**Background**

A consumer brand wants a robot for households that like their floors vacuumed and wiped daily without handling dust. It is a lidar-guided robot vacuum and mop with a dock that charges it and empties its dust. The set is made under contract and sold under the brand's own name, 50,000 sets a year.

**Goals**

- Vacuum and wet-wipe hard floor in one pass, following a map, also in the dark.
- Travel at 0.25 m/s or more.
- Run 4 hours on one charge at the lowest suction. The robot is rated 14.4 V and 50 W.
- Suction of at least 3,500 Pa at the fan.
- Carry 0.3 kg of water and dust, with room for at least 200 ml of each.
- Cross door sills of 15 mm.
- Store at least 2 litres of dust in the dock, to be thrown away without touching it.

**Constraints**

- The robot passes under furniture 100 mm above the floor and between chair legs 400 mm apart.
- The dock takes no more than 300 mm of width, 230 mm of depth and 360 mm of height. It stands free on the floor.
- Robot and dock together weigh at most 7 kg.
- The dock runs from a 230 V household socket through a two-pin plug without earth. It meets IEC 60335 as a class II appliance: no finger may reach live parts or a running dock fan.
- Hair, fine dust and spilled water are everyday conditions.
- Factory cost of the set: at most €110.

# The design

**What the floor and the room demand**

I budget 3.2 kg for the robot and 2.8 kg for the dock. With 0.3 kg aboard, each drive wheel carries at most 3.5 × 9.81 / 2 = 17 N. The hardest drive case is the 15 mm sill, and the hardest dock case is the vacuum on its lid.

**1. The robot backs up to the dock on the bare floor.**
A ramp under the robot would let the dock suck from below. It would have to carry the drive wheels, whose axle lies 166 mm ahead of the bin's rear face, so the dock would be about 350 mm deep against 230 allowed. I put a 40 × 11 mm port in the bin's rear wall instead. The robot's rear slides about 28 mm under the tower's overhang.

Nothing guides the wheels, so I allow 5 mm of sideways error. The dock's foam seal has 8 mm lands at its sides and keeps about 3.6 mm of contact at that error. The charging pads are 20 mm wide against 8 mm contacts.

**2. Battery in front, dust and water behind.**
A 4S2P pack of 18650 cells gives 14.4 V × 5.2 Ah = 75 Wh, or 19 W for 4 hours. It measures 134 × 37 × 37 mm. Beside the bin it would take 180 ml of the space for dust and water. It lies 73 mm ahead of the axle, where its 395 g nearly offsets the full load about 110 mm behind. A caster carries the front.

One drawer holds both dust and water, so there is one latch and one movement. The tank holds 57 cm² × 45 mm, about 255 ml. The dust side holds about 270 ml after the filter tray's share.

**3. Sprung wheel arms that are also the gearboxes.**
Fixed axles would lose grip as soon as the belly, 10 mm above the floor, rode on a sill. Each wheel therefore hangs on an arm that drops 25 degrees, 27 mm at the axle. A 19 N spring acts 30.5 mm above the pivot and the wheel 64 mm behind it: 19 × 30.5 / 64 = 9 N at the tyre.

- Brushless hub motors would save the gears, but they cost more. A brushed motor with three spur stages of 61:1 does the job.
- 0.0044 N m × 61 gives 0.27 N m before losses; I rate it 0.19 N m, with 0.6 peak.
- At 88 rpm the 65 mm tyre runs 0.30 m/s.
- On a 15 mm square sill the lever is 27.4 mm: 17 N × 27.4 mm = 0.47 N m, below the peak.

**4. A nose that rides up.**
The bumper's lower edge is 17 mm up, so the sill passes beneath it. A 38 degree ramp and two skids then lift the front, and the 22 mm caster roller meets only a 4 mm step. A keel and a ramp on the mop holder do the same for the roller and the pad.

**5. A floating roller with a closed air path.**
A roller fixed to the chassis would leave the floor in hollows. Mine hangs in a glass-filled nylon frame that swings 6 degrees, about 6 mm at the roller. A rubber bellows joins it to a fixed mouth, on which the bin seals.

- Roller: 6.1:1 from a 0.008 N m motor, rated 0.04 N m. A blade drag of 1.5 N at 19 mm needs 0.03.
- Side brushes: 40:1 from 0.0015 N m, rated 0.04 N m. Three tufts at 0.1 N and 86 mm need 0.026.
- Lidar: a 0.0006 N m motor turns the bought scanner's head through a round belt, about 5.8:1, rated 0.003 N m.
- Fan: a bought brushless unit, 35 W and listed at 4,000 Pa. But its 46 mm wheel at 18,000 rpm builds at most about 1.2 × 43.4² = 2,260 Pa.

**6. The dock's bag sits ahead of its fan.**
With the fan first, grit would pass an impeller at 30,000 rpm. A bagless canister would have to be tipped out by hand. The dirt rises through a pipe of 29 mm bore, and an elbow that narrows to 25.6 mm, to a bag with a card collar, and clean air goes down through an 800 W blower.

At 20 kPa the lid carries 24,000 mm² × 0.02 = 480 N, so it is ribbed; its bending is still to be worked out. The vacuum also pulls it onto its gasket. Slots of 2.8 mm guard the fan. The lid and bag switches lie in series with the blower relay's coil.

**7. Mains in the base.**
The power supply and the mains end of the dock board sit under a screwed flame-retardant cover. The blower's leads come down a conduit into it. The dock's low-voltage sockets each take a different plug.

**Making 50,000 sets**

- Shells, cases and covers: injection-moulded, mostly in ABS or PC-ABS and 2 to 2.8 mm thick with ribs, which also keeps the mass down. They need draft, rounded inside corners and cored bosses.
- Gears: moulded acetal and nylon. Wheel and brush drives share their pinion and first two gears, twelve gears from three designs.
- Hinge block and roller frame: glass-filled nylon for stiffness.
- Contacts and bumper spring: progressive dies.
- Seals: foam cut on steel-rule dies.
- Bought: motors, fans, pump, lidar, pack, switches, sensors, power supply, bag and filters.

**Leads and hoses**

The leads from the charging pads, rear receivers, pump and speaker run in moulded forks along the rim; they and the robot's other leads end in sockets on the main board's edges. The leads have slack at the arms and the roller frame. Each battery pole has two leads. A silicone hose runs from the tank's push-on coupling to the pump, and another from there to a nozzle in the chassis, above the mop holder.

**Assembly and service**

1. Build wheel modules, brush drives, roller unit, bin and top on the bench.
2. Set the modules, sensors, pump and fan into the chassis, then the caster and main board.
3. Plug in the leads with the top standing on edge, then close it with six screws from below.
4. Fit battery and door, roller, guard, brushes, mop and bin.
5. In the dock, mount window, capsule and blower in the body, set the tower on, fit filter and bag, close the floor and snap in the cord grip.

The user reaches bin, filter, mop, roller and bag without tools. The battery needs three screws.

**Check against the brief**

- Furniture gap 100 mm: met, 90 mm. Chair legs 400 mm: met, 350 mm over the rubbing strip and 372 mm across the brushes' sweep.
- One pass, by map, in the dark: met in the layout, since the roller runs ahead of the pad and the lidar needs no light. How clean the floor gets is to be tested.
- Speed: met by calculation, 0.30 m/s.
- 14.4 V: met. 50 W and 4 hours: to be tested. The fan leaves 15 W for everything else at full suction. At rated load wheels, brushes and roller take 10 W at their shafts, before losses, so a power budget comes first.
- Suction: missed, about 2,260 Pa at most against 3,500. A faster or larger fan is needed.
- Water, dust and 0.3 kg: met, about 255 and 270 ml.
- Sill 15 mm: to be tested. Torque suffices, but on a square edge the tread must hook on. Friction alone would need 27.4 / 17.5 = 1.6, more than rubber gives; if the treads slip, they must be deeper.
- Dust store: to be tested. The bag holds 1.9 litres slack and an estimated 2.6 when the air swells it. For disposal without touching dust, its card still lacks a shutter.
- Dock size: met, 273 × about 200 × 326 mm with the lid shut. Standing free: tilt to be tested.
- Mass: 6.0 kg estimated, to be weighed.
- 230 V and two-pin plug: met. Class II and finger safety: to be tested.
- Hair, dust and spilled water: to be tested.
- Cost: not costed; it takes a priced parts list. Brushed motors, shared gears and the missing ramp serve it.

Weak spots that stay open:

- The arm springs come close to lifting the lightest robot off its upper stops; once the wheel loads are weighed, they must be softened to suit.
- The roller guard runs 3 mm above the floor; the sill test covers it.
- The pad cannot lift, so it must come off before carpet; the brief asks only for hard floor.
- The turret does not sense a bump and needs its own switch.
- Some dock exhaust bypasses its foam ring through the capsule's open top, which must be closed round the motor.

design.py (build123d, millimetres) builds the pieces and their assembly, and ends with product, the parts list, where each made piece names the folder of its shop programs. Its other words: bodies: what moves as one, the first standing still; joins: how the copies of a body hold; joints: a tree, each at 0 in the pose drawn; stops: copies that meet at the end of a range; couples: gears, screws, belts and cables; followers: pushed along until they touch; rolls: how it runs on the floor; springs: their two ends; cables: drawn only; order: each copy with the way it comes from, and how far; show: about six seconds of the product at work; along: threaded on before the wire is fixed; bends: pressed aside as the other moves; limbs: a latch, tab or flap that bends as part of its piece; yearly: how many are made in a year; spec: the ratings, loads, sizes and flows of such a product; drives: what moves each axis; tools: tool points with their payload. Part 1 of 6:

FILE: design.py
"""Lidar robot vacuum and mop, parked at its self-emptying dock. The robot drives toward -y; its left is +x."""
from functools import cache
from math import acos, atan2, cos, degrees, dist, hypot, pi, radians, sin, sqrt, tan

from build123d import *


# Mouldings and screws
WALL, SKIN_WALL, RIB = 2.0, 2.2, 1.4
DRAFT, RIB_DRAFT = 1.0, 0.6
SHUT_OFF = 4  # the lean of faces on which a mould's halves meet
COVE_R, RIB_COVE_R = 1.0, 0.5  # in the inside corners between walls, and at the roots of ribs
PLAY = 0.3
BOSS_D, PILOT_D, CLEAR_D = 5.8, 2.3, 3.3  # for 2.9 tapping screws
SMALL_BOSS_D, SMALL_PILOT_D, SMALL_CLEAR_D = 4.6, 1.75, 2.6  # for 2.2 tapping screws
TOWER_D, TOWER_BORE = 10.6, 7.0  # hollow posts that take a screw from behind

# Robot's skin
SKIN_R, SKIN_Z, SKIN_LEAN = 174.6, 17, 5.5
CREST_R, CREST_Z, TROUGH_R, TROUGH_Z = 166, 72.5, 157, 68.5
DECK_R, DECK_Z = 148, 71
DECK_UNDER = DECK_Z - WALL
PLATE_R, PLATE_T = 157, 2
SPLIT_Y, SPLIT_LEAN, SPLIT_GAP = 3, 13, 5.5  # the slanted seam between shell and bumper
BAND_TOP, WINDOW_BOTTOM, BAND_BEVEL = 63, 32, 0.4
WINDOW_INSET, GRILLE_INSET = 12, 9  # from the seam
GATE_LUG, GATE_LUG_SIZE = (0, -166), (8, 6)  # behind the window's upper edge
STRIP_Z, STRIP_T = (21, 28), 1.4
SLOT_Y, SLOT_Z, SLOT_PITCH, SLOT_H, SLOTS = (29, 55), 25, 4, 1.8, 8
NOTCH_HALF, NOTCH_R = 18.5, 157.8  # the gap in the rim that the bin's button fills
KEYPAD_Y, KEYPAD_W, KEY_PITCH = -114, 24, 34
KEYS = [(0, KEYPAD_Y + KEY_PITCH / 2), (0, KEYPAD_Y - KEY_PITCH / 2)]
TURRET = (0, -7.5)
TURRET_HALF, TURRET_CORNER, TURRET_CROWN = 35.6, 19, 110
TURRET_TOP, TURRET_EAVE, COLLAR_TOP, POST_W, POST_SPLAY = 90, 82.5, 74.5, 2.6, 3
TURRET_BORDER, TURRET_GROOVE, TURRET_SPUN_D = 3.2, (0.6, 0.3), 54
TURRET_WELL_R, TURRET_WELL_Z, TURRET_SCREW_R = 48, 67, 42.5

# Bumper's guides, springs and switches
BUMPER_TRAVEL, BUMPER_TRIP, BUMPER_SWAY = 4, 2, 1
BUMPER_GUIDES = [(s * x, y) for s in (1, -1) for x, y in ((81, -116), (120, -79))]
BUMPER_RIB_X, RUNNER_X, RUNNER_R, BUMPER_LUG = 72, 22, 159.5, (142, -6)
EAR_Z = (66.5, 68.5)
LEAF_Y, LEAF_Z, LEAF_T, LEAF_W, LEAF_BEND_R, LEAF_SCREW = -142.6, 42, 0.4, 8, 2.4, (12, -149.5)
LEAF_LEGS, LEAF_ANGLE, LEAF_FOOT = (24, 52), 8, (34, 8)
BUMPER_SWITCH_Z = 50

# Chassis
FLOOR_Z = 10
FLOOR_TOP = FLOOR_Z + WALL
FLOOR_R, HULL_R, FLANGE_R, FLANGE_Z, FRONT_WALL_Z = 162, 165, 171.8, 19, 34
NOSE_Y, NOSE_R, NOSE_FOOT_R, NOSE_Z = -80, 167.8, 158.3, 17.4  # ahead of the wheels the hull is a ramp of 38 degrees, up to the bumper's lower edge
SHELL_SCREWS = [(s * x, y) for s in (1, -1) for x, y in ((88, -83), (153, 21), (88, 116))]
SHELL_SEAT_Z = 58
BATTERY = (0, -73)
BATTERY_L, BATTERY_W, BATTERY_H, BATTERY_ROOF = 134, 37, 37, 52.5
BATTERY_PLAY, BATTERY_KEY_H = 1.4, 1
DOOR_X, DOOR_Y, DOOR_EDGE_R = 72.5, (-103, -43), 0.8
DOOR_SCREWS = [(-55, -47), (55, -47), (0, -99)]
BOARD_Z, BOARD_T, BOARD_X, BOARD_Y, BOARD_CORNER = 57, 1.6, 74, (-143, -59), 22
BOARD_SCREWS = [(-56, -78), (56, -78), (-16, -88), (16, -88)]
BOARD_RESTS = [(-14, -133), (14, -133)]
KEY_SWITCH_H, KEY_ROOT, KEY_SWING = 5, 4, 3
SOCKET_Z = BOARD_Z + BOARD_T + 2.6  # where the leads enter the side-entry sockets along the board's edges
WHEEL_SOCKET_Y, HARNESS_SOCKET_Y, BRUSH_SOCKET_Y, CLIFF_SOCKET_X = -70, -94, -114, 20
REAR_SOCKETS = {"roller": 57, "lidar": 44, "battery": 26, "lidar motor": -40, "fan": -53}
BATTERY_LEAD = (11, -72)
CLIFF_SENSORS = [(31, -148, 12), (-31, -148, -12), (124, -87.5, 55), (-124, -87.5, -55)]  # x, y, heading
SENSOR_EAR, SENSOR_SEAT_Z = 8, 18
WALL_SENSOR = (-158.5, -22)
EYE_SEAT_Z, EYE_LENS, OBSTACLE_SENSORS = 34, 5, [(46, -151, 25), (-46, -151, -25)]  # x, y, heading
RECEIVER, RECEIVER_SLOT_Y, RECEIVER_SLOT_H = (103.5, 126.5), (133, 145), 7  # they look straight astern
RIM_WAY_R, CLIP_ANGLES, CLIP_SLOT, CLIP_Z = 163, (40, 0, -10), 2.8, (45.5, 57.5)  # the leads' way along the rim
PAD_ANGLE, PAD_R, PAD_W, PAD_TOP, PAD_T, PAD_SCREW_R = 35, 173, 20, 32, 0.5, 157
PAD_LEGS, PAD_BEND_R = (19, 12), 0.5
PAD_NOTCH_ANGLE = 4.5  # from the pad's middle to the rear side of its notch, which stands square to the grille
SPEAKER, SPEAKER_D, SPEAKER_H = (111, 92), 28, 5
PUMP, PUMP_EARS = (112, 58), 13
NOZZLE, GUTTER_W, GUTTER_PITCH, DRIP_PITCH = (88, 99), 2.4, 7, 70
FAN, FAN_D, FAN_TOP, FAN_SEAT_Z, FAN_INLET_D = (-113, 69), 58, 46.5, 22, 22
FAN_SCREWS = [(-109, 103), (-94, 39.5)]

# Gears: teeth, module, profile shift
BACKLASH = 0.07  # off each tooth
MOTOR_PINION, FIRST_WHEEL = (12, 0.5, 0.3), (48, 0.5, -0.3)
FIRST_PINION, SECOND_WHEEL = (12, 0.6, 0.3), (52, 0.6, -0.3)
SECOND_PINION, AXLE_WHEEL, BRUSH_WHEEL = (12, 0.8, 0.3), (42, 0.8, -0.3), (28, 0.8, -0.3)
ROLLER_PINION, ROLLER_WHEEL = (12, 0.8, 0.3), (38, 0.8, -0.3)
ROLLER_MID_PINION, SOCKET_WHEEL = (13, 1.0, 0.3), (25, 1.0, -0.3)
CASE_FLOOR, CASE_TOP, GEAR_ROOM = 2.2, 13.8, 0.9
CASE_COVE_R = 0.6  # the motor's can and its screws' heads leave no room for more
GEAR_Z, GEAR_L, GEAR_STEP, GEAR_WEB = 2.75, 10.5, 5, 1.8  # where the gears stand, their length, the step between their two planes
GEAR_PIN_D, GEAR_PIN_L, GEAR_PIN_Z = 2, 14, 1
SHAFT_D, SHAFT_FLATS, BUSH_D, BUSH_L = 8, 6, 12, 8  # sintered bush 8 x 12 x 8
MOTOR_SCREW_D, MOTOR_THREAD_L = 2.5, 3.5

# Wheel modules
TYRE_D, TYRE_W, RIM_D, TRACK, TREADS = 65, 18, 55, 232, 24
AXLE_Z = TYRE_D / 2
ARM_X = TRACK / 2 + TYRE_W / 2 + 1
ARM_MOTOR, ARM_PIVOT, ARM_LUG = (-52.5, 10), (-64, -3), (-56, 27.5)  # from the axle: back, up
ARM_SCREWS = [ARM_LUG, (20, 8.5), (-55.2, -6.2)]
ARM_DROP, PIVOT_D, PIVOT_X, PIVOT_HEAD, PIVOT_TUBE_D = 25, 5, (83, 147), (8, 1), 8.2
HUB_SEAT, HUB_SOCKET = -14, 7  # from the gearbox's back
WHEEL_MOTOR = dict(d=24.4, body=31, shaft_d=2, shaft_l=9, boss=6.4, screws=8.5)  # size 370
ENCODER_L = 6
HOUSING_X, HOUSING_BAY_X, HOUSING_Y, HOUSING_BAY_Y, HOUSING_TOP, HUMP_TOP = (103, 146), 84.5, (-72, 37), -31.5, 66, 68.4
HOUSING_SCREWS = [(136, 41.5), (104, -76.5), (150.5, -8)]
HOUSING_SEAT_Z = 21
SPRING_D, SPRING_WIRE, SPRING_COILS, SPRING_FREE, SPRING_TENSION = 6.5, 0.9, 57, 63, 3  # 19 N with the arm up, 9 N at the tyre
SPRING_HOOK_Y, SPRING_BAR_D, SPRING_SLOT = 30, 4, (8, -61, 34)
DROP_SWITCH, DROP_SWITCH_SEAT, DROP_PEG_D, DROP_PEG_L = (116, -37.2), 57.3, 4, 16  # the peg meets the lever 4 degrees before the arm's lower stop
SWITCH_BODY, LEVER_ROOT, LEVER_TIP, LEVER_W, LEVER_SWING = (12.8, 6.5, 5.8), (5.2, -3.7), (-5.2, -6.2), 3.6, 12

# Caster
CASTER, CASTER_WELL_R, CASTER_ROOF = (0, -135), 21.5, 36
CASTER_D, CASTER_W, CASTER_TRAIL, CASTER_AXLE_D = 22, 18, 5, 3
STEM_D, STEM_Z, STEM_BOSS_TOP, STEM_HEAD, STEM_WASHER = 4, 26, 45, (7, 1.5), (4.3, 9, 0.8)
SKID_X, SKID_HEEL_Y, SKID_Z = 18, -148.6, 4  # they carry the nose's ramp on down to the caster
KEEL_Y, KEEL_W = (-34, -10.5), 4.4

# Side brushes
BRUSH, BRUSH_REACH, BRUSH_ARM_R, BRUSH_HUB_D, TUFT_D = (100, -107), 86, 44, 22, 3
BRUSH_TURN = (256, 260)  # left, right
BRUSH_AXIS_Z, BRUSH_SEAT, BRUSH_TOP = (6.8, 3), 5.6, 9.4  # an arm's axis at the hub's centre and at its end
SIDE_BOX_Z, SIDE_BOX_HEADING = 15.5, 201
SIDE_SCREWS, SIDE_FEET = [(26, 18.2), (26, -18.2), (-15.4, 0)], [(45, 20), (45, -20)]  # in the gearbox's frame
SIDE_FOOT_Z, SWITCH_POST = 21.5, (8, 0)
SIDE_MOTOR = dict(d=30, body=19.5, shaft_d=2, shaft_l=13, boss=6.4, screws=8.5)  # flat can, size 500

# Roller unit
ROLLER_Y, ROLLER_Z, ROLLER_D, BLADE_HALF, BLADE_TWIST = 22, 19, 38, 78, 36
CORE_D, CORE_BORE, SLEEVE_D, END_FLANGE_D, DRIVE_SQUARE = 16, 12, 20, 26, 7
HOOD_R, HOOD_X, HOOD_BOTTOM, FRAME_Z = 21, (-88, 85.5), 5, 16
FRAME_PIVOT_Y, FRAME_ARM_X, FRAME_ARM_W, TRUNNION_D, TRUNNION_L = -34, 50, 14, 4.4, 9
FRAME_SINK, FRAME_FLOAT = 1, 5  # degrees below and above the place where the blades just touch the floor
FRAME_SPRING, FRAME_SPRING_Z = (49, ROLLER_Y), ROLLER_Z + HOOD_R + WALL + 0.2
FRAME_SPRING_D, FRAME_SPRING_WIRE, FRAME_SPRING_COILS, FRAME_SPRING_FREE = 8, 0.6, 14, 42
MOUTH_X, MOUTH_Y, MOUTH_Z, MOUTH_LAND = (-62, 4), 45.4, (19, 37), 2.6
THROAT_Y, THROAT_SEAT_Z, THROAT_SCREWS = 57.4, 18, [(-73.5, 53), (15.5, 53)]  # the fixed mouth that the bin docks on
BELLOWS_ROOM, BELLOWS_T, BELLOWS_FLANGE = 6.5, 0.9, 1.8
BELLOWS_ENDS = ((4.2, 5, 1), (1.4, 0.8, 3.2))  # flare at the sides, top and bottom: at the fixed mouth, at the floating one
ROLLER_BOX_MOTOR = (-36, 15)  # from the roller's axis: back, up
ROLLER_BOX_FEET, ROLLER_BOX_SCREWS = [(-42, -3), (25, -3)], [(-24, -11), (-1, 20), (-46, 25.3)]
ROLLER_MOTOR = dict(d=27.7, body=37.8, shaft_d=2.3, shaft_l=13, boss=10, screws=8)  # size 385
SOCKET_D, SOCKET_BUSH_D, SOCKET_BUSH_L, ROLLER_TILT = 12, 16, 4, 9.5
SOCKET_MOUTH_X = HOOD_X[1] + CASE_FLOOR - SOCKET_BUSH_L
CORE_HALF, PLUG_T, PLUG_DEPTH = 79.5, 1.8, 10
CAP_W, CAP_L, CAP_X, IDLE_PIN_D, IDLE_PIN_L, IDLE_BUSH_D, IDLE_BUSH_L = 11, 7.4, -81.6, 3, 12, 6, 4
GUARD_HOOKS_X, HOOK_W, HOOK_T, BARB, BARB_RISE = (-77, 64), 8, 1.4, 0.6, 0.5  # the barbs' backs are ramps: about 20 N pull an end of the guard off

# Lidar
LIDAR_Z, LIDAR_T, LIDAR_HEAD_D, LIDAR_HEAD_TOP, LIDAR_EARS = 50, 5, 59, 86, (25, 34)
LIDAR_DRIVE, BELT_Z, BELT_D, LIDAR_PULLEYS = (-51, -10), 58, 1.5, (54, 8)

# Bin, tank and air path
BIN_X, BIN_Y, BIN_R, BIN_FLAT_Y, BIN_Z, BIN_TOP = 78, 60, 169, 166, 12.2, 59
DIVIDER = [(12, 61), (12, 128), (23.6, 142), (23.6, 156)]
INLET_Z, OUTLET_X, OUTLET_Z, MULLION = (20, 37), (-71, 6.5), (50.5, 58.5), 2.4
INLET_LAP, INLET_FLAP_T, INLET_FLAP_TOP, INLET_PEGS_X, INLET_PEG_D, INLET_SWING = 2.5, 0.6, 45, (-53, -29, -5), 2.4, 70
PORT_HALF, PORT_Z, FLAP_LAP, FLAP_T = 20, (17.5, 28.5), 1.5, 1.5
FLAP_SWING, FLAP_HINGE_Z, FLAP_TOP, STUDS, STUD_D = 60, 29.2, 33.6, [(x, 31.6) for x in (-14, 0, 14)], 2.2
NICHE_HALF, NICHE_Y, NICHE_Z, GRIP_NICHE_Z, GRIP_LIP_Z = 22.4, 153.5, (15.2, 34.2), 36.6, 54  # a niche for the port's flap, and one above it for a finger
TRAY_X, TRAY_Y, TRAY_Z, MESH_T, FILTER_H = (-75.2, 10.4), (BIN_Y + WALL, 120), 39, 1, 9
FILLER, FILLER_D, SPIGOT, SPIGOT_D, SPIGOT_BORE = (48, 100), 16, (60, 53), 5, 2
SINKER, SINKER_D = (46, 108), 9
TRAY_WALL, BIN_LID_LAP, BIN_LID_T = 1.5, 1.8, 1.8
BIN_HINGE, BIN_HINGE_R, BIN_HINGE_PINS_X, BIN_LID_SWING = (125.2, 63.4), 2.2, (-65, -20), 148
BIN_LID_REST_X, BIN_LID_REST_R = (-56, -36), 6.2
CATCH_X, CATCH_Y, CATCH_Z, CATCH_W, CATCH_T, CATCH_BARB, CATCH_BARB_W, CATCH_SWING = 20, BIN_Y - 0.15, 50, 12, 1.3, 0.8, 5, 5.5
LATCH_ROOT_Y, LATCH_Z, LATCH_T, LATCH_W, LATCH_SWING = 133, 62.8, 1.4, 20, 5.5
LATCH_BARB_Y, LATCH_BARB_W, LATCH_BARB_TOP = (151.6, 154.8), 14, 67.7
DUCT_Y, DUCT_Z, DUCT_SCREWS = 57.9, 48.5, [(17, 49), (-99, 99)]
DUCT_PLAN = [(11, DUCT_Y), (-83, DUCT_Y), (-103, 82), (-119, 84), (-129, 71), (-122, 55), (-92, 38), (-42, 31), (-12, 43.5), (11, 43.5)]
SEAL_T, SEAL_LAND, FAN_SEAL_T, FAN_SEAL_D, THIN_SEAL_T, THIN_SEAL_GAP = 4, 4, 3, 32, 2, 1.3  # soft foam, about 4 kPa at a third squeezed
BIN_LID_Z = BIN_TOP + WALL + THIN_SEAL_GAP
MOP_Y, MOP_R, MOP_Z, MOP_PAD_T, MOP_TAPE_T = 65, 160, 4, 3.5, 1  # the floor presses the pad half a millimetre
MOP_RAMP = ((52, 9.2), (61.3, 2))  # y and z of its lip and its heel; it lifts the pad over a sill
MOP_PEGS, MOP_PEG_D, MOP_PEG_TOP = [(-132, 76), (132, 76)], 3.6, 13.4
MOP_MAGNETS, MAGNET_D, MAGNET_H = [(-101, 119), (101, 119)], 8, 3

# Dock
DOCK_Y, DOCK_X, DOCK_HALF_DEPTH, DOCK_FLAT, DOCK_CROWN = 230, 136.3, 89.8, 12, 1500
DOCK_FOOT, SHELF_Z, WING_Z, EAVE_Z, SEAM_Z, DOCK_TOP = 2, 39, 28, 103, 149, 326
DOCK_DRAFT = 0.55
RECESS_Y = DOCK_Y - DOCK_FLAT
CHEEK_Y, CRADLE_R, CHEEK_CORNER = 150, 177.5, 14
BAY_X, BAY_Y, BAY_CORNER, BAY_DEPTH = (45, 105), 193, 28, 3  # hollows in the shelf
PANE_Y, PANE_CORNER = 199, 22
PANE_GATE_POCKET = (7, 4)  # in the eave, over the window's upper edge
LAMP_Z, LAMP_D = 124, 2.6
LID_X, LID_HALF_DEPTH, LID_FLAT, LID_GAP, RIM_Z = 116, 78.5, 10, 2.5, 319.5
LID_TOP, LID_T, LID_SKIRT_Z, LID_TAIL_Z = 326, 2.4, 322.5, 318.5
GRIP_HALF, GRIP_X, GRIP_Z = 21, 125, 316
LEDGE_Z, OPENING_X, OPENING_HALF_DEPTH, OPENING_LIP = 309, (-95.5, 97), 70, (1.9, 6)
LEDGE_COVE_R = 0.6  # the hinge block and the chamber's seal leave no room for more
HINGE_X, HINGE_Z, HINGE_HALF, HINGE_R, HINGE_PIN_D, HINGE_PIN_L, LID_SWING = -108, 321.2, 18, 2.15, 2, 60, 95
HINGE_FINS, HINGE_FIN_T, HINGE_FOOT_T, HINGE_BAR_T, HINGE_BAR_TOP = 9, 1.8, 3.1, 3.5, 316.7
HINGE_SCREWS, LEDGE_RIBS_Y, LEDGE_RIB_Z = [(HINGE_X + 0.9, DOCK_Y + s * 24) for s in (-1, 1)], (0, -19.5, 19.5, -28.5, 28.5), 296
LID_RIB_Z, LID_RIB_PITCH, LID_MAGNET, STRIKER_D, STRIKER_T, GASKET_W, GASKET_T = 313, 28, (108, DOCK_Y), 10, 1.5, 5, 4
LID_MAGNET_D, LID_MAGNET_H = 5, 4  # about 6 N; it also closes the lid switch
LID_SWITCH = (115.5, DOCK_Y + 7)
TONGUES, TONGUE_TOP = [(-50, -1), (50, -1), (-50, 1), (5, 1)], 155  # x, and front or rear wall
CHAMBER_Z, CHAMBER_X, CHAMBER_HALF_DEPTH, CHAMBER_WALL = 175, (-105, 112), 75, 2.8
CHAMBER_LEGS, CHAMBER_SEAT_Z = [(-62, 184), (62, 184), (-48, 283), (88, 208)], 115
CHAMBER_EARS, EAR_T = [(s * 121, DOCK_Y + t * 36) for s in (1, -1) for t in (1, -1)], 3.2
CHAMBER_FLANGE, CHAMBER_FLANGE_X, BAG_LEAD, BAG_LEAD_D = 7, (-66, 73), (-50, 256), 2.2
GUARD_R, GUARD_SLOT, GUARD_PITCH = 22, 2.8, 5  # no test finger passes
CAGE_H, CAGE_TOP_T, CAGE_LEGS, CAGE_PITCH = 16, 3, 6, 10
DOCK_SCREWS = [(-120, 195, 26), (120, 195, 26), (-108, 272, 93), (108, 272, 93)]  # x, y, seat
DOCK_FEET = [(s * x, y) for s in (1, -1) for x, y in ((121, 172), (82, 292))]
RISER, RISER_D, RISER_WALL, RISER_Z = (-78, 240), 32, 1.5, (36.5, 258)
CHANNEL_Y, CHANNEL_Z, CHANNEL_HALF = 168.5, (15.6, 36), 26.5
CHANNEL_PLAN = [(CHANNEL_HALF, CHANNEL_Y), (CHANNEL_HALF, 194), (-66, 259), (-90, 259), (-98, 244), (-94, 225), (-CHANNEL_HALF, 184), (-CHANNEL_HALF, CHANNEL_Y)]
CHANNEL_SCREWS, CHANNEL_FEET = [(20, 200.5), (-50, 196.4), (-78, 260.6)], [(-16, 233), (-102, 230)]
DOCK_SEAL_LAND = 8  # at the sides: the robot may park 5 mm off the middle
COLLAR_Z, COLLAR_X, BAG_BORE = 278, -51.7, 30
CARD_W, CARD_Z, CARD_T, RAIL_LIP, RAIL_LIPS_Z = 60, (241, 303), 2, 3, ((247, 261), (284, 298))
CARD_RING_T, CARD_RING_SQUEEZE = 2, 0.5  # the foam ring seals, and presses the card on the rails' lips
BLOWER, BLOWER_Z, BLOWER_D, BLOWER_BODY_D, BLOWER_TAIL_D = (42, 258), (69, 168), 92, 68, 26
CAPSULE_D, CAPSULE_Z, CAPSULE_EAR_R, CAPSULE_RIB_H, CONDUIT_BORE = 104, 62, 59, 6, 14
SUPPLY, SUPPLY_SIZE, SUPPLY_HOLES = (52, 248), (76.2, 50.8), (69.9, 44.5)
DOCK_BOARD, DOCK_BOARD_SIZE, DOCK_BOARD_HOLES, DOCK_BOARD_Z = (-4, 294), (128, 38), (120, 30), 12.6
DOCK_SOCKETS = {"mains": (56.5, 0), "supply": (46, 0), "blower": (15, -12), "24 V": (-7, -14),
                "contacts": (-22, -14), "beacon": (-33, -14), "lamp": (-44, -14), "lid": (-58, -4), "bag": (-58, 4)}
COVER_X, COVER_Y, COVER_TOP, COVER_SEAT_Z, COVER_SCREWS = (-19, 10, 94), (218.6, 258), 48, 13.6, [(98.4, 236), (-23.4, 264)]  # over the mains parts
BEACON_Z, BEACON_SIZE, BEACON_HOLES, BEACON_Y, BEACON_SOCKET_Y = 51, (44, 18), 36, 214, -5.5
BEACON_LAMP_X, BEACON_LAMPS_Y, SEPTUM_W, SEPTUM_Y = 2.2, (0.6, 5.4), 3, (-2.4, 10.5)  # both codes are seen within 3 degrees of the middle
CONTACT_W, CONTACT_T, CONTACT_SEAT_Z, CONTACT_SCREW_R, CONTACT_BEND_R = 8, 0.2, 11, 194, 1.5
CONTACT_LEGS, CONTACT_ANGLES = (10, 19.4, 3), (45, 90)
CORD, CORD_HOLE, CORD_D, PLUG = (44, 34), 11, 5.8, (110, 355)  # x and z in the rear wall
DECK_HOLES = [(-30, 232), (116, 236)]  # for the leads
VENT_W, VENT_BAR, VENT_COLUMNS, VENT_Z, VENT_H, VENT_PITCH, VENTS = 17, 3, 5, 52, 2.4, 6, 7


# Places

def polar(r, angle, about=(0, 0)):
    return about[0] + r * cos(radians(angle)), about[1] + r * sin(radians(angle))


def heading(a, b):
    return degrees(atan2(b[1] - a[1], b[0] - a[0]))


def swung(point, about, angle):
    return polar(dist(point, about), heading(about, point) + angle, about)


def meet(a, ra, b, rb):
    """The point ra from a and rb from b, left of the line from a to b."""
    d = dist(a, b)
    return polar(ra, heading(a, b) + degrees(acos((ra * ra + d * d - rb * rb) / (2 * ra * d))), a)


def corners(centre, size):
    return [(centre[0] + s * size[0] / 2, centre[1] + t * size[1] / 2) for s in (-1, 1) for t in (-1, 1)]


def both(point):
    return [point, (-point[0], *point[1:])]


def slope(angle):
    return tan(radians(angle))


def skin(z):
    return SKIN_R - (z - SKIN_Z) * slope(SKIN_LEAN)


def seam(z):
    return SPLIT_Y + (z - SKIN_Z) * slope(SPLIT_LEAN)


def centres(a, b):
    return (a[0] + b[0]) * a[1] / 2


def tip_r(gear):
    return gear[1] * (gear[0] / 2 + 1 + gear[2])


def meshed(angle, gear, at, other, other_at):
    """How the other gear stands when it meshes with one that stands at this angle."""
    line = heading(at, other_at)
    return line + 180 + 180 / other[0] - (angle - line) * gear[0] / other[0]


ARM_SECOND = polar(centres(SECOND_PINION, AXLE_WHEEL), 170)
ARM_FIRST = meet(ARM_SECOND, centres(FIRST_PINION, SECOND_WHEEL), ARM_MOTOR, centres(MOTOR_PINION, FIRST_WHEEL))
ARM_GEARS = [((0, 0), tip_r(AXLE_WHEEL)), (ARM_SECOND, tip_r(SECOND_WHEEL)), (ARM_MOTOR, 10.8), (ARM_FIRST, tip_r(FIRST_WHEEL))]
SIDE_SECOND = (centres(SECOND_PINION, BRUSH_WHEEL), 0)
SIDE_FIRST = (SIDE_SECOND[0] + centres(FIRST_PINION, SECOND_WHEEL), 0)
SIDE_ROTOR = (SIDE_FIRST[0] + centres(MOTOR_PINION, FIRST_WHEEL), 0)
SIDE_GEARS = [((0, 0), tip_r(BRUSH_WHEEL)), (SIDE_SECOND, tip_r(SECOND_WHEEL)), (SIDE_ROTOR, 11.3), (SIDE_SECOND, tip_r(SECOND_WHEEL))]
ROLLER_MID = polar(centres(ROLLER_MID_PINION, SOCKET_WHEEL), heading((0, 0), ROLLER_BOX_MOTOR))
ROLLER_GEARS = [((0, 0), tip_r(SOCKET_WHEEL)), (ROLLER_MID, tip_r(ROLLER_WHEEL)), (ROLLER_BOX_MOTOR, 10.8), (ROLLER_MID, tip_r(ROLLER_WHEEL))]
CASE_RIM = GEAR_ROOM + WALL  # from the gears' tips to the outside of a case
TURRET_SCREWS = [polar(TURRET_SCREW_R, a, TURRET) for a in (0, 90, 180, 270)]
LIDAR_SCREWS = corners(TURRET, (2 * LIDAR_EARS[0], 2 * LIDAR_EARS[1]))
CAPSULE_EARS = [polar(CAPSULE_EAR_R, a, BLOWER) for a in (30, 150, 270)]
TRUNNION_X = FRAME_ARM_X + FRAME_ARM_W / 2 + PLAY + TRUNNION_L / 2
CLAMP_SCREWS = both((TRUNNION_X, FRAME_PIVOT_Y - 6.5))
SWITCH_SCREW = polar(SWITCH_POST[0], SIDE_BOX_HEADING, BRUSH)
BUMPER_SWITCH = (SWITCH_SCREW[0], SWITCH_SCREW[1] - SENSOR_EAR)
WALL_SENSOR_SCREW = (WALL_SENSOR[0] + SENSOR_EAR, WALL_SENSOR[1])
RECEIVER_SCREWS = both((RECEIVER[0], RECEIVER[1] - SENSOR_EAR))
OBSTACLE_SCREWS = [polar(SENSOR_EAR, a + 90, (x, y)) for x, y, a in OBSTACLE_SENSORS]
LEAF_SCREWS = [*both(LEAF_SCREW), (0, LEAF_SCREW[1])]  # the middle one also holds the front receiver
FRONT_RECEIVER = (0, LEAF_SCREW[1] - SENSOR_EAR)
DROP_SWITCH_SCREW = (DROP_SWITCH[0], DROP_SWITCH[1] + SENSOR_EAR)
BATTERY_Z = BATTERY_ROOF - WALL - BATTERY_H
DRIPS = [((k - 1.5) * DRIP_PITCH, NOZZLE[1] - 2 * GUTTER_PITCH) for k in range(4)]
COUPLING_SCREW = (SPIGOT[0] + 9, BIN_Y - 10)


# Outlines, in the XY plane

def outline(points, radius=0):
    face = Face(Wire.make_polygon(points))
    face = face if face.normal_at().Z > 0 else Face(Wire.make_polygon(points[::-1]))
    return face.fillet_2d(radius, face.vertices()) if radius else face


def outline_inside(points, radius=1.6):
    """The room within a wall that runs round these corners."""
    face = Face(outline(points).outer_wire().offset_2d(-WALL, Kind.INTERSECTION))
    return face.fillet_2d(radius, face.vertices())


def rect(x0, x1, y0, y1, radius=0):
    return outline([(x0, y0), (x1, y0), (x1, y1), (x0, y1)], radius)


def oblong(centre, size, radius=0):
    return rect(centre[0] - size[0] / 2, centre[0] + size[0] / 2, centre[1] - size[1] / 2, centre[1] + size[1] / 2, radius)


def disc(r, at=(0, 0)):
    return Face(Wire.make_circle(r, Plane((*at, 0))))


def arc(centre, r, a, b):
    b = a + (b - a) % 360
    return Edge.make_three_point_arc(*(polar(r, t, centre) for t in (a, (a + b) / 2, b)))


def hull(circles, grow=0):
    """A band drawn tight round circles (centre, radius), listed anticlockwise; in a row, it comes back along them."""
    circles = [(c, r + grow) for c, r in circles]
    ways = [heading(a, b) - degrees(acos((ra - rb) / dist(a, b))) for (a, ra), (b, rb) in zip(circles, circles[1:] + circles[:1])]
    edges = []
    for k, (centre, r) in enumerate(circles):
        after, r_after = circles[(k + 1) % len(circles)]
        edges += [arc(centre, r, ways[k - 1], ways[k]), Edge.make_line(polar(r, ways[k], centre), polar(r_after, ways[k], after))]
    return Face(Wire(edges))


def link(a, b, r):
    return hull([(a, r), (b, r)])


def ear(at, way):
    """A screw's ear, with a neck to the wall that stands that way."""
    return hull([(at, TOWER_D / 2 - 0.6), (polar(6, way, at), 3)])


def squircle(grow=0):
    """The turret's plan: a square with crowned sides and round corners."""
    back, reach = TURRET_CROWN - TURRET_HALF, TURRET_CROWN - TURRET_CORNER
    c = (sqrt(2 * reach ** 2 - back ** 2) - back) / 2
    half = degrees(atan2(c, c + back))
    edges = []
    for a in (0, 90, 180, 270):
        edges += [arc(polar(-back, a, TURRET), TURRET_CROWN + grow, a - half, a + half),
                  arc(polar(c * sqrt(2), a + 45, TURRET), TURRET_CORNER + grow, a + half, a + 90 - half)]
    return Face(Wire(edges))


def oval(half_x, half_y, flat=DOCK_FLAT, x=0):
    """The tower's plan: crowned front and back, round ends with a short flat."""
    back = DOCK_CROWN - half_y + flat
    r = (DOCK_CROWN ** 2 - half_x ** 2 - back ** 2) / (2 * (DOCK_CROWN - half_x))
    turn = degrees(atan2(back, half_x - r))
    edges = []
    for s, a in ((1, 0), (-1, 180)):
        edges += [Edge.make_line((x + s * half_x, DOCK_Y - s * flat), (x + s * half_x, DOCK_Y + s * flat)),
                  arc((x + s * (half_x - r), DOCK_Y + s * flat), r, a, a + turn),
                  arc((x, DOCK_Y + s * (half_y - DOCK_CROWN)), DOCK_CROWN, a + turn, a + 180 - turn),
                  arc((x - s * (half_x - r), DOCK_Y + s * flat), r, a + 180 - turn, a + 180)]
    return Face(Wire(edges))


def tower_plan(z, inset=0):
    inset += (z - DOCK_FOOT) * slope(DOCK_DRAFT)
    return oval(DOCK_X - inset, DOCK_HALF_DEPTH - inset)


def toothed(gear):
    """Involute teeth of 20 degrees, the first on +x."""
    teeth, module, shift = gear
    pitch_r, pressure = teeth * module / 2, radians(20)
    base, root, tip = pitch_r * cos(pressure), pitch_r - (1.25 - shift) * module, tip_r(gear)

    def half(r):
        a = acos(min(base / r, 1))
        return degrees((pi * module / 2 + 2 * shift * module * tan(pressure) - BACKLASH) / (2 * pitch_r) + tan(pressure) - pressure - tan(a) + a)

    radii, edges = (root, (max(base, root) + tip) / 2, tip), []
    for k in range(teeth):
        a = 360 * k / teeth
        up, down = [polar(r, a - half(r)) for r in radii], [polar(r, a + half(r)) for r in radii[::-1]]
        edges += [Edge.make_three_point_arc(*up), Edge.make_line(up[2], down[0]), Edge.make_three_point_arc(*down),
                  Edge.make_line(down[2], polar(root, a + 360 / teeth - half(root)))]
    return Face(Wire(edges))


def bent(legs, angles, thickness, radius):
    """The edge of a strip that starts along +x on y = 0: straight legs, and bends to the left between them."""
    point, way, outer, inner = (0, 0), 0, [], []
    for leg, angle in zip(legs, (*angles, 0)):
        end = polar(leg, way, point)
        outer.append(Edge.make_line(point, end))
        inner.append(Edge.make_line(polar(thickness, way + 90, point), polar(thickness, way + 90, end)))
        if angle:
            centre = polar(radius + thickness, way + 90, end)
            outer.append(arc(centre, radius + thickness, way - 90, way - 90 + angle))
            inner.append(arc(centre, radius, way - 90, way - 90 + angle))
            way += angle
            point = polar(radius + thickness, way - 90, centre)
    face = Face(Wire([*outer, Edge.make_line(end, polar(thickness, way + 90, end)), *inner[::-1], Edge.make_line((0, thickness), (0, 0))]))
    return face if face.normal_at().Z > 0 else -face


def double_d(d, flats):
    return (disc(d / 2) & rect(-d, d, -flats / 2, flats / 2)).faces()[0]


# Solids

FRONT = Plane((0, 0, 0), x_dir=(1, 0, 0), z_dir=(0, -1, 0))  # outlines in x and z; heights count toward -y


def prism(face, z0, z1, draft=DRAFT, on=Plane.XY):
    """The outline, true at z0, narrowing toward z1 by the draft."""
    solid = Solid.extrude(face.faces()[0], (0, 0, abs(z1 - z0)))
    if draft:
        solid = solid.draft([f for f in solid.faces() if abs(f.normal_at().Z) < 0.5], Plane.XY, draft)
    return (solid if z1 > z0 else solid.mirror(Plane.XY)).moved(on.location * Location((0, 0, z0)))


def rounded(solid, way, radius):
    """The solid, with the edges of its end that faces that way rounded."""
    return solid.fillet(radius, max(solid.faces(), key=lambda face: face.normal_at().dot(Vector(way))).edges())


def cupped(solid, way, radius):
    """The solid, with all its edges rounded but those of its end that faces that way."""
    mouth = max(solid.faces(), key=lambda face: face.normal_at().dot(Vector(way)))
    return solid.fillet(radius, solid.edges() - mouth.edges())


def pin(at, d, z0, z1, draft=0, on=Plane.XY):
    """A round post from z0, of diameter d at its free end z1."""
    plane = Plane((*at[:2], z0), z_dir=(0, 0, 1 if z1 > z0 else -1))
    high = abs(z1 - z0)
    solid = Solid.make_cone(d / 2 + high * slope(draft), d / 2, high, plane) if draft else Solid.make_cylinder(d / 2, high, plane)
    return solid.moved(on.location)


def lathe(profile, at=(0, 0)):
    """A profile (radius, z) revolved about an upright axis, with its seam at the rear."""
    return Solid.revolve(Face(Wire.make_polygon([(0, r, z) for r, z in profile])), 360, Axis.Z).moved(Location((*at, 0)))


def funnel(top, z_top, bottom, z_bottom):
    return Solid.make_loft([(Pos(0, 0, z_bottom) * bottom).outer_wire(), (Pos(0, 0, z_top) * top).outer_wire()], ruled=True)


def across(profile, x0=-200, x1=200):
    """A profile (y, z) drawn out along x."""
    return prism(outline(profile), x0, x1, 0, Plane.YZ)


def ahead(offset):
    """All that lies ahead of the bumper's seam, moved back by the offset."""
    return across([(-200, 0), (seam(0) + offset, 0), (seam(80) + offset, 80), (-200, 80)])


def band(z0, z1, bevel, inside=SKIN_WALL, outside=0):
    """A belt of the robot's side wall; a bevel widens it outward."""
    low, high = z0 + bevel, z1 - bevel
    return lathe([(skin(low) - inside, low), (skin(z0) + outside, z0), (skin(z1) + outside, z1), (skin(high) - inside, high)])


# Features, on the part that is being built

def pad(faces, z0, z1, draft=DRAFT, on=Plane.XY, mode=Mode.ADD):
    add([prism(f, z0, z1, draft, on) for f in (faces if isinstance(faces, list) else [faces])], mode=mode)


def pocket(faces, z0, z1, draft=DRAFT, on=Plane.XY):
    pad(faces, z0, z1, draft, on, Mode.SUBTRACT)


def posts(places, d, z0, z1, draft=RIB_DRAFT, on=Plane.XY):
    add([pin(at, d, z0, z1, draft, on) for at in places])


def holes(places, d, z0, z1, draft=0, on=Plane.XY):
    add([pin(at, d, z0, z1, draft, on) for at in places], mode=Mode.SUBTRACT)


def level(*heights):
    """Picks the edges that lie flat at one of these heights."""
    return lambda edge: any(all(abs(edge.position_at(t).Z - z) < 0.01 for t in (0, 0.4, 1)) for z in heights)


def inside_corners(part, where=None):
    """The sharp edges at which two faces meet in a hollow."""
    sides = {}
    for face in part.faces():
        for edge in filter(where, face.edges()):
            sides.setdefault(edge, []).append(face)

    def hollow(edge, faces):
        middle = edge.position_at(0.5)
        a, b = (face.normal_at(middle) for face in faces)
        return a.get_angle(b) > 30 and part.is_inside(middle + (a - b) * 0.02)

    return [edge for edge, faces in sides.items() if len(faces) == 2 and hollow(edge, faces)]


def coved(solid, radius=COVE_R):
    return solid.fillet(radius, inside_corners(solid))


def footed(solid, radius=COVE_R):
    """The solid, flared into the floor on which it stands."""
    bounds = solid.bounding_box()
    floor = prism(oblong(tuple(bounds.center()), (bounds.size.X + 4 * radius, bounds.size.Y + 4 * radius)), bounds.min.Z, bounds.min.Z - 1, 0)
    return coved((solid + floor).solid(), radius) - floor


def coves(builder, radius=COVE_R, where=None):
    """Rounds the inside corners that the part has so far."""
    fillet(inside_corners(builder.part, where), radius)


def bosses(places, z0, z1, small=False, on=Plane.XY):
    """Screw bosses that stand on a wall at z0, their pilot holes cored a little way into it."""
    into = 0.7 if z1 > z0 else -0.7
    posts(places, SMALL_BOSS_D if small else BOSS_D, z0 - into, z1, on=on)
    pilot_d, thread_end = SMALL_PILOT_D if small else PILOT_D, z1 - 12 * into
    if abs(z1 - z0) < 10:
        holes(places, pilot_d, z0 - into, z1, on=on)
    else:  # a long pin tapers beyond the thread
        holes(places, pilot_d, thread_end, z1, on=on)
        holes(places, 0.8 * pilot_d, thread_end, z0 - into, RIB_DRAFT, on)


def tall_bosses(places, z0, z1, under):
    """Small screw bosses, cored from both ends: the pilot from above, the stem from the wall's far face."""
    posts(places, SMALL_BOSS_D, z0 - 0.7, z1)
    holes(places, SMALL_PILOT_D, z1 - 8.4, z1)
    holes(places, 2.4, under, z1 - 10, RIB_DRAFT)


def tower_bores(places, z0, z1):
    seat = z1 - (WALL if z1 > z0 else -WALL)
    holes(places, TOWER_BORE, z0, seat, RIB_DRAFT)
    holes(places, CLEAR_D, seat, z1)


def towers(places, z0, z1):
    """Hollow posts, open through the wall's far face z0, whose end at z1 a screw draws against a boss."""
    posts(places, TOWER_D, z0 + (WALL if z1 > z0 else -WALL) / 2, z1)
    tower_bores(places, z0, z1)


def hoods(places, z0, z1):
    """Hollows out ears that stand on a floor at z0 and reach over its bosses, which end at z1."""
    holes(places, BOSS_D + 0.4, z0, z1, RIB_DRAFT)
    holes(places, CLEAR_D, z1, z1 + WALL)


# The robot's shells

def rim_profile(inner_r):
    """Side wall, crest and trough, from the trough's inner end round to it again."""
    under = TROUGH_Z - WALL
    return [(inner_r, TROUGH_Z), (TROUGH_R, TROUGH_Z), (CREST_R, CREST_Z), (CREST_R + 1.8, CREST_Z), (skin(72) - 0.5, 72), (skin(70.8), 70.8),
            (SKIN_R, SKIN_Z), (SKIN_R - SKIN_WALL, SKIN_Z), (skin(70) - SKIN_WALL, 70), (CREST_R + 0.3, 70.3), (TROUGH_R + 0.5, under), (inner_r, under)]


def grille_field(side, gap=0):
    """The room that a side grille takes in the shell's skirt."""
    beside_bin = prism(rect(*sorted((side * (BIN_X + 0.6), side * 200)), -50, 200), 0, 80, 0)
    return (band(SKIN_Z - 1, BAND_TOP - gap, -BAND_BEVEL, 3, 1) - ahead(GRILLE_INSET + gap)) & beside_bin


def make_top_shell():
    step_r = DECK_R + 3
    with BuildPart() as shell:
        add(lathe([(0, DECK_Z), (DECK_R, DECK_Z), *rim_profile(step_r)[:-1], (step_r - 0.8, TROUGH_Z - WALL), (DECK_R - 0.8, DECK_UNDER), (0, DECK_UNDER)]))
        coves(shell, 0.9, lambda edge: edge.length > 2 * pi * DECK_R)  # under the crest and at the foot of the deck
        add(ahead(0) - lathe([(0, 0), (DECK_R - 1.2, 0), (DECK_R - 1.2, 80), (0, 80)]), mode=Mode.SUBTRACT)  # the bumper's place
        add([grille_field(1), grille_field(-1)], mode=Mode.SUBTRACT)
        pocket(rect(-BIN_X - 2.2, BIN_X + 2.2, 120, 190), SKIN_Z - 1, TROUGH_Z - WALL - 0.05)  # the bin's doorway
        pocket(rect(-NOTCH_HALF, NOTCH_HALF, 0, 200) - disc(NOTCH_R), CREST_Z + 1, TROUGH_Z - WALL - 1)
        pocket(rect(-LATCH_BARB_W / 2 - 1, LATCH_BARB_W / 2 + 1, LATCH_BARB_Y[0] - 1, LATCH_BARB_Y[1] + 0.2), TROUGH_Z - WALL - 1, DECK_Z, 0)  # takes the latch's barb
        # sunken well with the turret's collar
        posts([TURRET], 2 * (TURRET_WELL_R + WALL), DECK_UNDER + 1, TURRET_WELL_Z - WALL, 5)
        holes([TURRET], 2 * TURRET_WELL_R, DECK_Z, TURRET_WELL_Z, 5)
        pad(squircle(0.3), TURRET_WELL_Z, COLLAR_TOP, 2)
        pocket(squircle(-1.9), COLLAR_TOP, TURRET_WELL_Z)
        coves(shell, where=level(DECK_UNDER, TURRET_WELL_Z))
        pocket([oblong(TURRET, size) for size in ((POST_W + 0.7, 80), (80, POST_W + 0.7))], COLLAR_TOP, TURRET_WELL_Z)
        holes([TURRET], LIDAR_HEAD_D + 3, TURRET_WELL_Z - WALL, TURRET_WELL_Z)
        posts(TURRET_SCREWS, SMALL_BOSS_D, TURRET_WELL_Z - 1, TURRET_WELL_Z - 6.2)
        holes(TURRET_SCREWS, SMALL_PILOT_D, TURRET_WELL_Z - 6.2, TURRET_WELL_Z)
        # under the deck
        bosses(LIDAR_SCREWS, TURRET_WELL_Z - WALL, LIDAR_Z + LIDAR_T)
        bosses([p for p in SHELL_SCREWS if hypot(*p) < DECK_R], DECK_UNDER, SHELL_SEAT_Z)
        bosses([p for p in SHELL_SCREWS if hypot(*p) > DECK_R], TROUGH_Z - WALL, SHELL_SEAT_Z)
        bosses(DUCT_SCREWS, DECK_UNDER, DUCT_Z + WALL)
        bosses([COUPLING_SCREW], DECK_UNDER, SHELL_SEAT_Z, small=True)
        pocket(list((keypad_outline(0.3) - oblong((0, KEYPAD_Y), (2 * KEYPAD_W, 2 * KEY_ROOT - 1))).faces()), DECK_UNDER, DECK_Z, 0)  # the keys bend from a bridge
        for x, z in ((-32, BIN_LID_Z + BIN_LID_T), (30, BIN_TOP + WALL + 0.5)):  # keep the bin and its lid down
            pad(rect(x - RIB / 2, x + RIB / 2, BIN_Y + 4, 132), DECK_UNDER, z, RIB_DRAFT)
        pad([rect(x - RIB / 2, x + RIB / 2, -100, 20) for x in (-78, 78)], DECK_UNDER, DECK_UNDER - 3, 0)
        posts(BUMPER_GUIDES, SMALL_BOSS_D, DECK_UNDER, EAR_Z[0] - 0.2, 0)
        holes(BUMPER_GUIDES, SMALL_PILOT_D, EAR_Z[0] - 0.2, DECK_Z)
        stop_y, stop_z = swung((ROLLER_Y + 3, FRAME_SPRING_Z), (FRAME_PIVOT_Y, FRAME_Z), FRAME_FLOAT)
        posts([(FRAME_SPRING[0], stop_y - 1.5)], 3, DECK_UNDER, stop_z)  # guides the roller frame's spring, and is the frame's upper stop
        coves(shell, RIB_COVE_R, level(DECK_UNDER, TURRET_WELL_Z - WALL))
    return shell.part


def keypad_outline(grow=0):
    return link(*KEYS, KEYPAD_W / 2 + grow)


def make_top_plate():
    top = DECK_Z + PLATE_T
    with BuildPart() as plate:
        add(lathe([(0, DECK_Z), (PLATE_R, DECK_Z), (PLATE_R, top), (0, top)]))
        chamfer(plate.edges().group_by(Axis.Z)[-1], 0.5)
        pocket([squircle(1.6), keypad_outline(0.2)], DECK_Z, top, 0)
    return plate.part


def make_key_pad():
    top = DECK_Z + PLATE_T + 0.2
    with BuildPart() as keys:
        pad(keypad_outline(), DECK_Z, top, 0)
        chamfer(keys.edges().group_by(Axis.Z)[-1], 0.3)
        holes(KEYS, 17, top, top - 0.25, 60)  # finger dishes
        posts(KEYS, 4, DECK_Z, BOARD_Z + BOARD_T + KEY_SWITCH_H + 0.2, 3)  # stems down to the switches
    return keys.part


def turret_splay():
    """The posts' outer faces lie on this."""
    return prism(squircle((TURRET_EAVE - TURRET_WELL_Z) * slope(POST_SPLAY)), TURRET_WELL_Z, TURRET_EAVE, POST_SPLAY)

def make_turret_cap():
    with BuildPart() as cap:
        pad(squircle(), TURRET_EAVE, TURRET_TOP, 3)
        fillet(cap.edges().group_by(Axis.Z)[-1], 2.5)
        add(rounded(prism(squircle(-WALL), TURRET_EAVE, TURRET_TOP - WALL, 6), (0, 0, 1), COVE_R), mode=Mode.SUBTRACT)
        holes([TURRET], TURRET_SPUN_D, TURRET_TOP, TURRET_TOP - 0.2)  # spun centre
        pocket(squircle(-TURRET_BORDER) - squircle(-TURRET_BORDER - TURRET_GROOVE[0]), TURRET_TOP, TURRET_TOP - TURRET_GROOVE[1], 0)  # the seam round its panel
        for angle in (0, 90, 180, 270):
            at = Plane((*TURRET, 0), x_dir=(*polar(1, angle), 0), z_dir=(0, 0, 1))
            post = prism(rect(LIDAR_HEAD_D / 2 + 0.9, TURRET_HALF + 3, -POST_W / 2 - 0.3, POST_W / 2 + 0.3), TURRET_TOP - 1.8, TURRET_WELL_Z, RIB_DRAFT, at)
            add([post & turret_splay(), post & prism(squircle(-1), TURRET_EAVE, TURRET_TOP, 3)])
            pad([rect(TURRET_HALF - 1, TURRET_SCREW_R, -1.1, 1.1), disc(3, (TURRET_SCREW_R, 0))], TURRET_WELL_Z, TURRET_WELL_Z + WALL, 0, at)  # foot
            pad(rect(TURRET_HALF - 1, TURRET_SCREW_R - 2.4, -1.1, 1.1), TURRET_WELL_Z + WALL, DECK_Z - PLAY, RIB_DRAFT, at)
        holes(TURRET_SCREWS, SMALL_CLEAR_D, TURRET_WELL_Z, TURRET_WELL_Z + WALL)
    return cap.part


def make_bumper():
    flange_r = DECK_R + BUMPER_TRAVEL
    with BuildPart() as bumper:
        add(lathe(rim_profile(flange_r)))
        add(ahead(-SPLIT_GAP), mode=Mode.INTERSECT)
        add(band(WINDOW_BOTTOM - 0.1, BAND_TOP + 0.1, BAND_BEVEL, SKIN_WALL + 0.3, 0.1) & ahead(-SPLIT_GAP - WINDOW_INSET), mode=Mode.SUBTRACT)
        pocket(oblong(GATE_LUG, (GATE_LUG_SIZE[0] + 2 * PLAY, 10)), BAND_TOP + 0.1, BAND_TOP - 1, 0)  # for the window's lug
        # ribs behind the window, the two flags for the switches, and slotted ears
        inside = lathe([(0, 24), (skin(24) - SKIN_WALL + 0.01, 24), (skin(70) - SKIN_WALL + 0.01, 70), (CREST_R, 71), (TROUGH_R, TROUGH_Z - 1), (0, TROUGH_Z - 1)])
        shallow = lathe([(0, 20), (skin(20) - SKIN_WALL - 0.5, 20), (skin(72) - SKIN_WALL - 3, 72), (0, 72)])
        add([(prism(rect(x - 1.3, x + 1.3, -180, -100), 71, 24, RIB_DRAFT) & inside) - shallow for x in (-BUMPER_RIB_X, BUMPER_RIB_X)])
        # two runners slide on the chassis's front wall and two lugs under the deck, so that a low knock does not cock the bumper
        add([(prism(rect(x - 1.1, x + 1.1, -180, -RUNNER_R), 71, FRONT_WALL_Z + 0.05, RIB_DRAFT) & inside) for x in (-RUNNER_X, RUNNER_X)])
        pad([link(p, polar(flange_r + 1, heading((0, 0), p)), 4) for p in both(BUMPER_LUG)], *EAR_Z, 0)
        posts(both(BUMPER_LUG), 4, EAR_Z[1], DECK_UNDER - 0.1, 0)
        for x, y in both(BUMPER_SWITCH):
            add(prism(rect(x - 0.9, x + 0.9, -150, y - BUMPER_TRIP + 0.2), 71, BUMPER_SWITCH_Z + 3, RIB_DRAFT) & inside)
        for x, y in BUMPER_GUIDES:
            pad(hull([((x, y - BUMPER_TRAVEL / 2), 7.5), (polar(flange_r - 2, heading((0, 0), (x, y - 2))), 6)]), *EAR_Z, 0)
        for (x, y), play in zip(BUMPER_GUIDES, (0.5, 0.15) * 2):  # the slots centre the bumper at rest, and flare: a knock on its flank sends it aside and back
            slot = [(x + play, y), (x - play, y), (x - play - BUMPER_SWAY, y - BUMPER_TRAVEL), (x + play + BUMPER_SWAY, y - BUMPER_TRAVEL)]
            pocket(hull([(p, SMALL_BOSS_D / 2) for p in slot]), *EAR_Z, 0)
    return bumper.part


def make_bumper_window():
    with BuildPart() as window:
        add(band(WINDOW_BOTTOM, BAND_TOP, BAND_BEVEL * 0.85, SKIN_WALL - 0.02))
        add(ahead(-SPLIT_GAP - WINDOW_INSET - 0.15), mode=Mode.INTERSECT)
        pad(oblong(GATE_LUG, GATE_LUG_SIZE, 1), BAND_TOP, BAND_TOP - SKIN_WALL, 0)  # hooks under the lintel, and takes the gate behind it
    return window.part


def make_rubbing_strip():
    low, high = STRIP_Z
    with BuildPart() as strip:
        add(lathe([(skin(low), low), (skin(low) + STRIP_T - 0.5, low), (skin(low + 0.6) + STRIP_T, low + 0.6), (skin(high - 0.6) + STRIP_T, high - 0.6),
                   (skin(high) + STRIP_T - 0.5, high), (skin(high), high)]))
        add(ahead(-SPLIT_GAP - WINDOW_INSET + 1), mode=Mode.INTERSECT)
    return strip.part


def grille(side):
    pad_y, pad_half, eye_z = polar(PAD_R, 90 - PAD_ANGLE)[1], PAD_W / 2 * sin(radians(PAD_ANGLE)) + 2.2, EYE_SEAT_Z + EYE_LENS
    with BuildPart() as panel:
        add(band(SKIN_Z, BAND_TOP + 1, 0) & grille_field(1, 0.05))
        pocket([rect(*SLOT_Y, z, z + SLOT_H) for z in (SLOT_Z + k * SLOT_PITCH for k in range(SLOTS))], 160, 176, 0, Plane.YZ)
        notch = prism(rect(pad_y - pad_half, SKIN_R, 0, PAD_TOP + 1), 120, 80, DRAFT, Plane.YZ)
        add(notch & prism(outline([(0, 0), (200, 0), polar(250, 90 - PAD_ANGLE + PAD_NOTCH_ANGLE)]), 0, 80, 0), mode=Mode.SUBTRACT)  # for the charging pad
        pocket(rect(*RECEIVER_SLOT_Y, eye_z - RECEIVER_SLOT_H / 2, eye_z + RECEIVER_SLOT_H / 2, 2), 115, 80, RIB_DRAFT, Plane.YZ)  # the docking receiver looks out through it
        if side < 0:
            mirror(about=Plane.YZ, mode=Mode.REPLACE)
    return panel.part


def make_left_grille():
    return grille(1)


def make_right_grille():
    return grille(-1)


# The chassis and what lies directly on it

def side_box_plane(side):
    angle = SIDE_BOX_HEADING if side > 0 else 180 - SIDE_BOX_HEADING
    return Plane((side * BRUSH[0], BRUSH[1], SIDE_BOX_Z), x_dir=(*polar(1, angle), 0), z_dir=(0, 0, 1))


def side_feet(side):
    return [tuple(side_box_plane(side).from_local_coords((u, v, 0)))[:2] for u, v in SIDE_FEET]


def wheel_opening_y():
    """The floor's edge on which the dropped wheel arm stops."""
    y, z = swung(ARM_FIRST, ARM_PIVOT, -ARM_DROP)
    return y - sqrt((tip_r(FIRST_WHEEL) + CASE_RIM) ** 2 - (AXLE_Z + z - FLOOR_TOP) ** 2)


def sensor_screws():
    return [polar(SENSOR_EAR, a + 90, (x, y)) for x, y, a in CLIFF_SENSORS]


def radial(r, angle):
    return [polar(r, 90 - s * angle) for s in (1, -1)]


def bin_bay():
    return prism(rect(-BIN_X - 1.1, BIN_X + 1.1, BIN_Y, 220), FLANGE_Z + 1, FLOOR_TOP, 4)


def nose_room(rear=NOSE_Y):
    return across([(-200, 0), (rear, 0), (rear, 80), (-200, 80)])
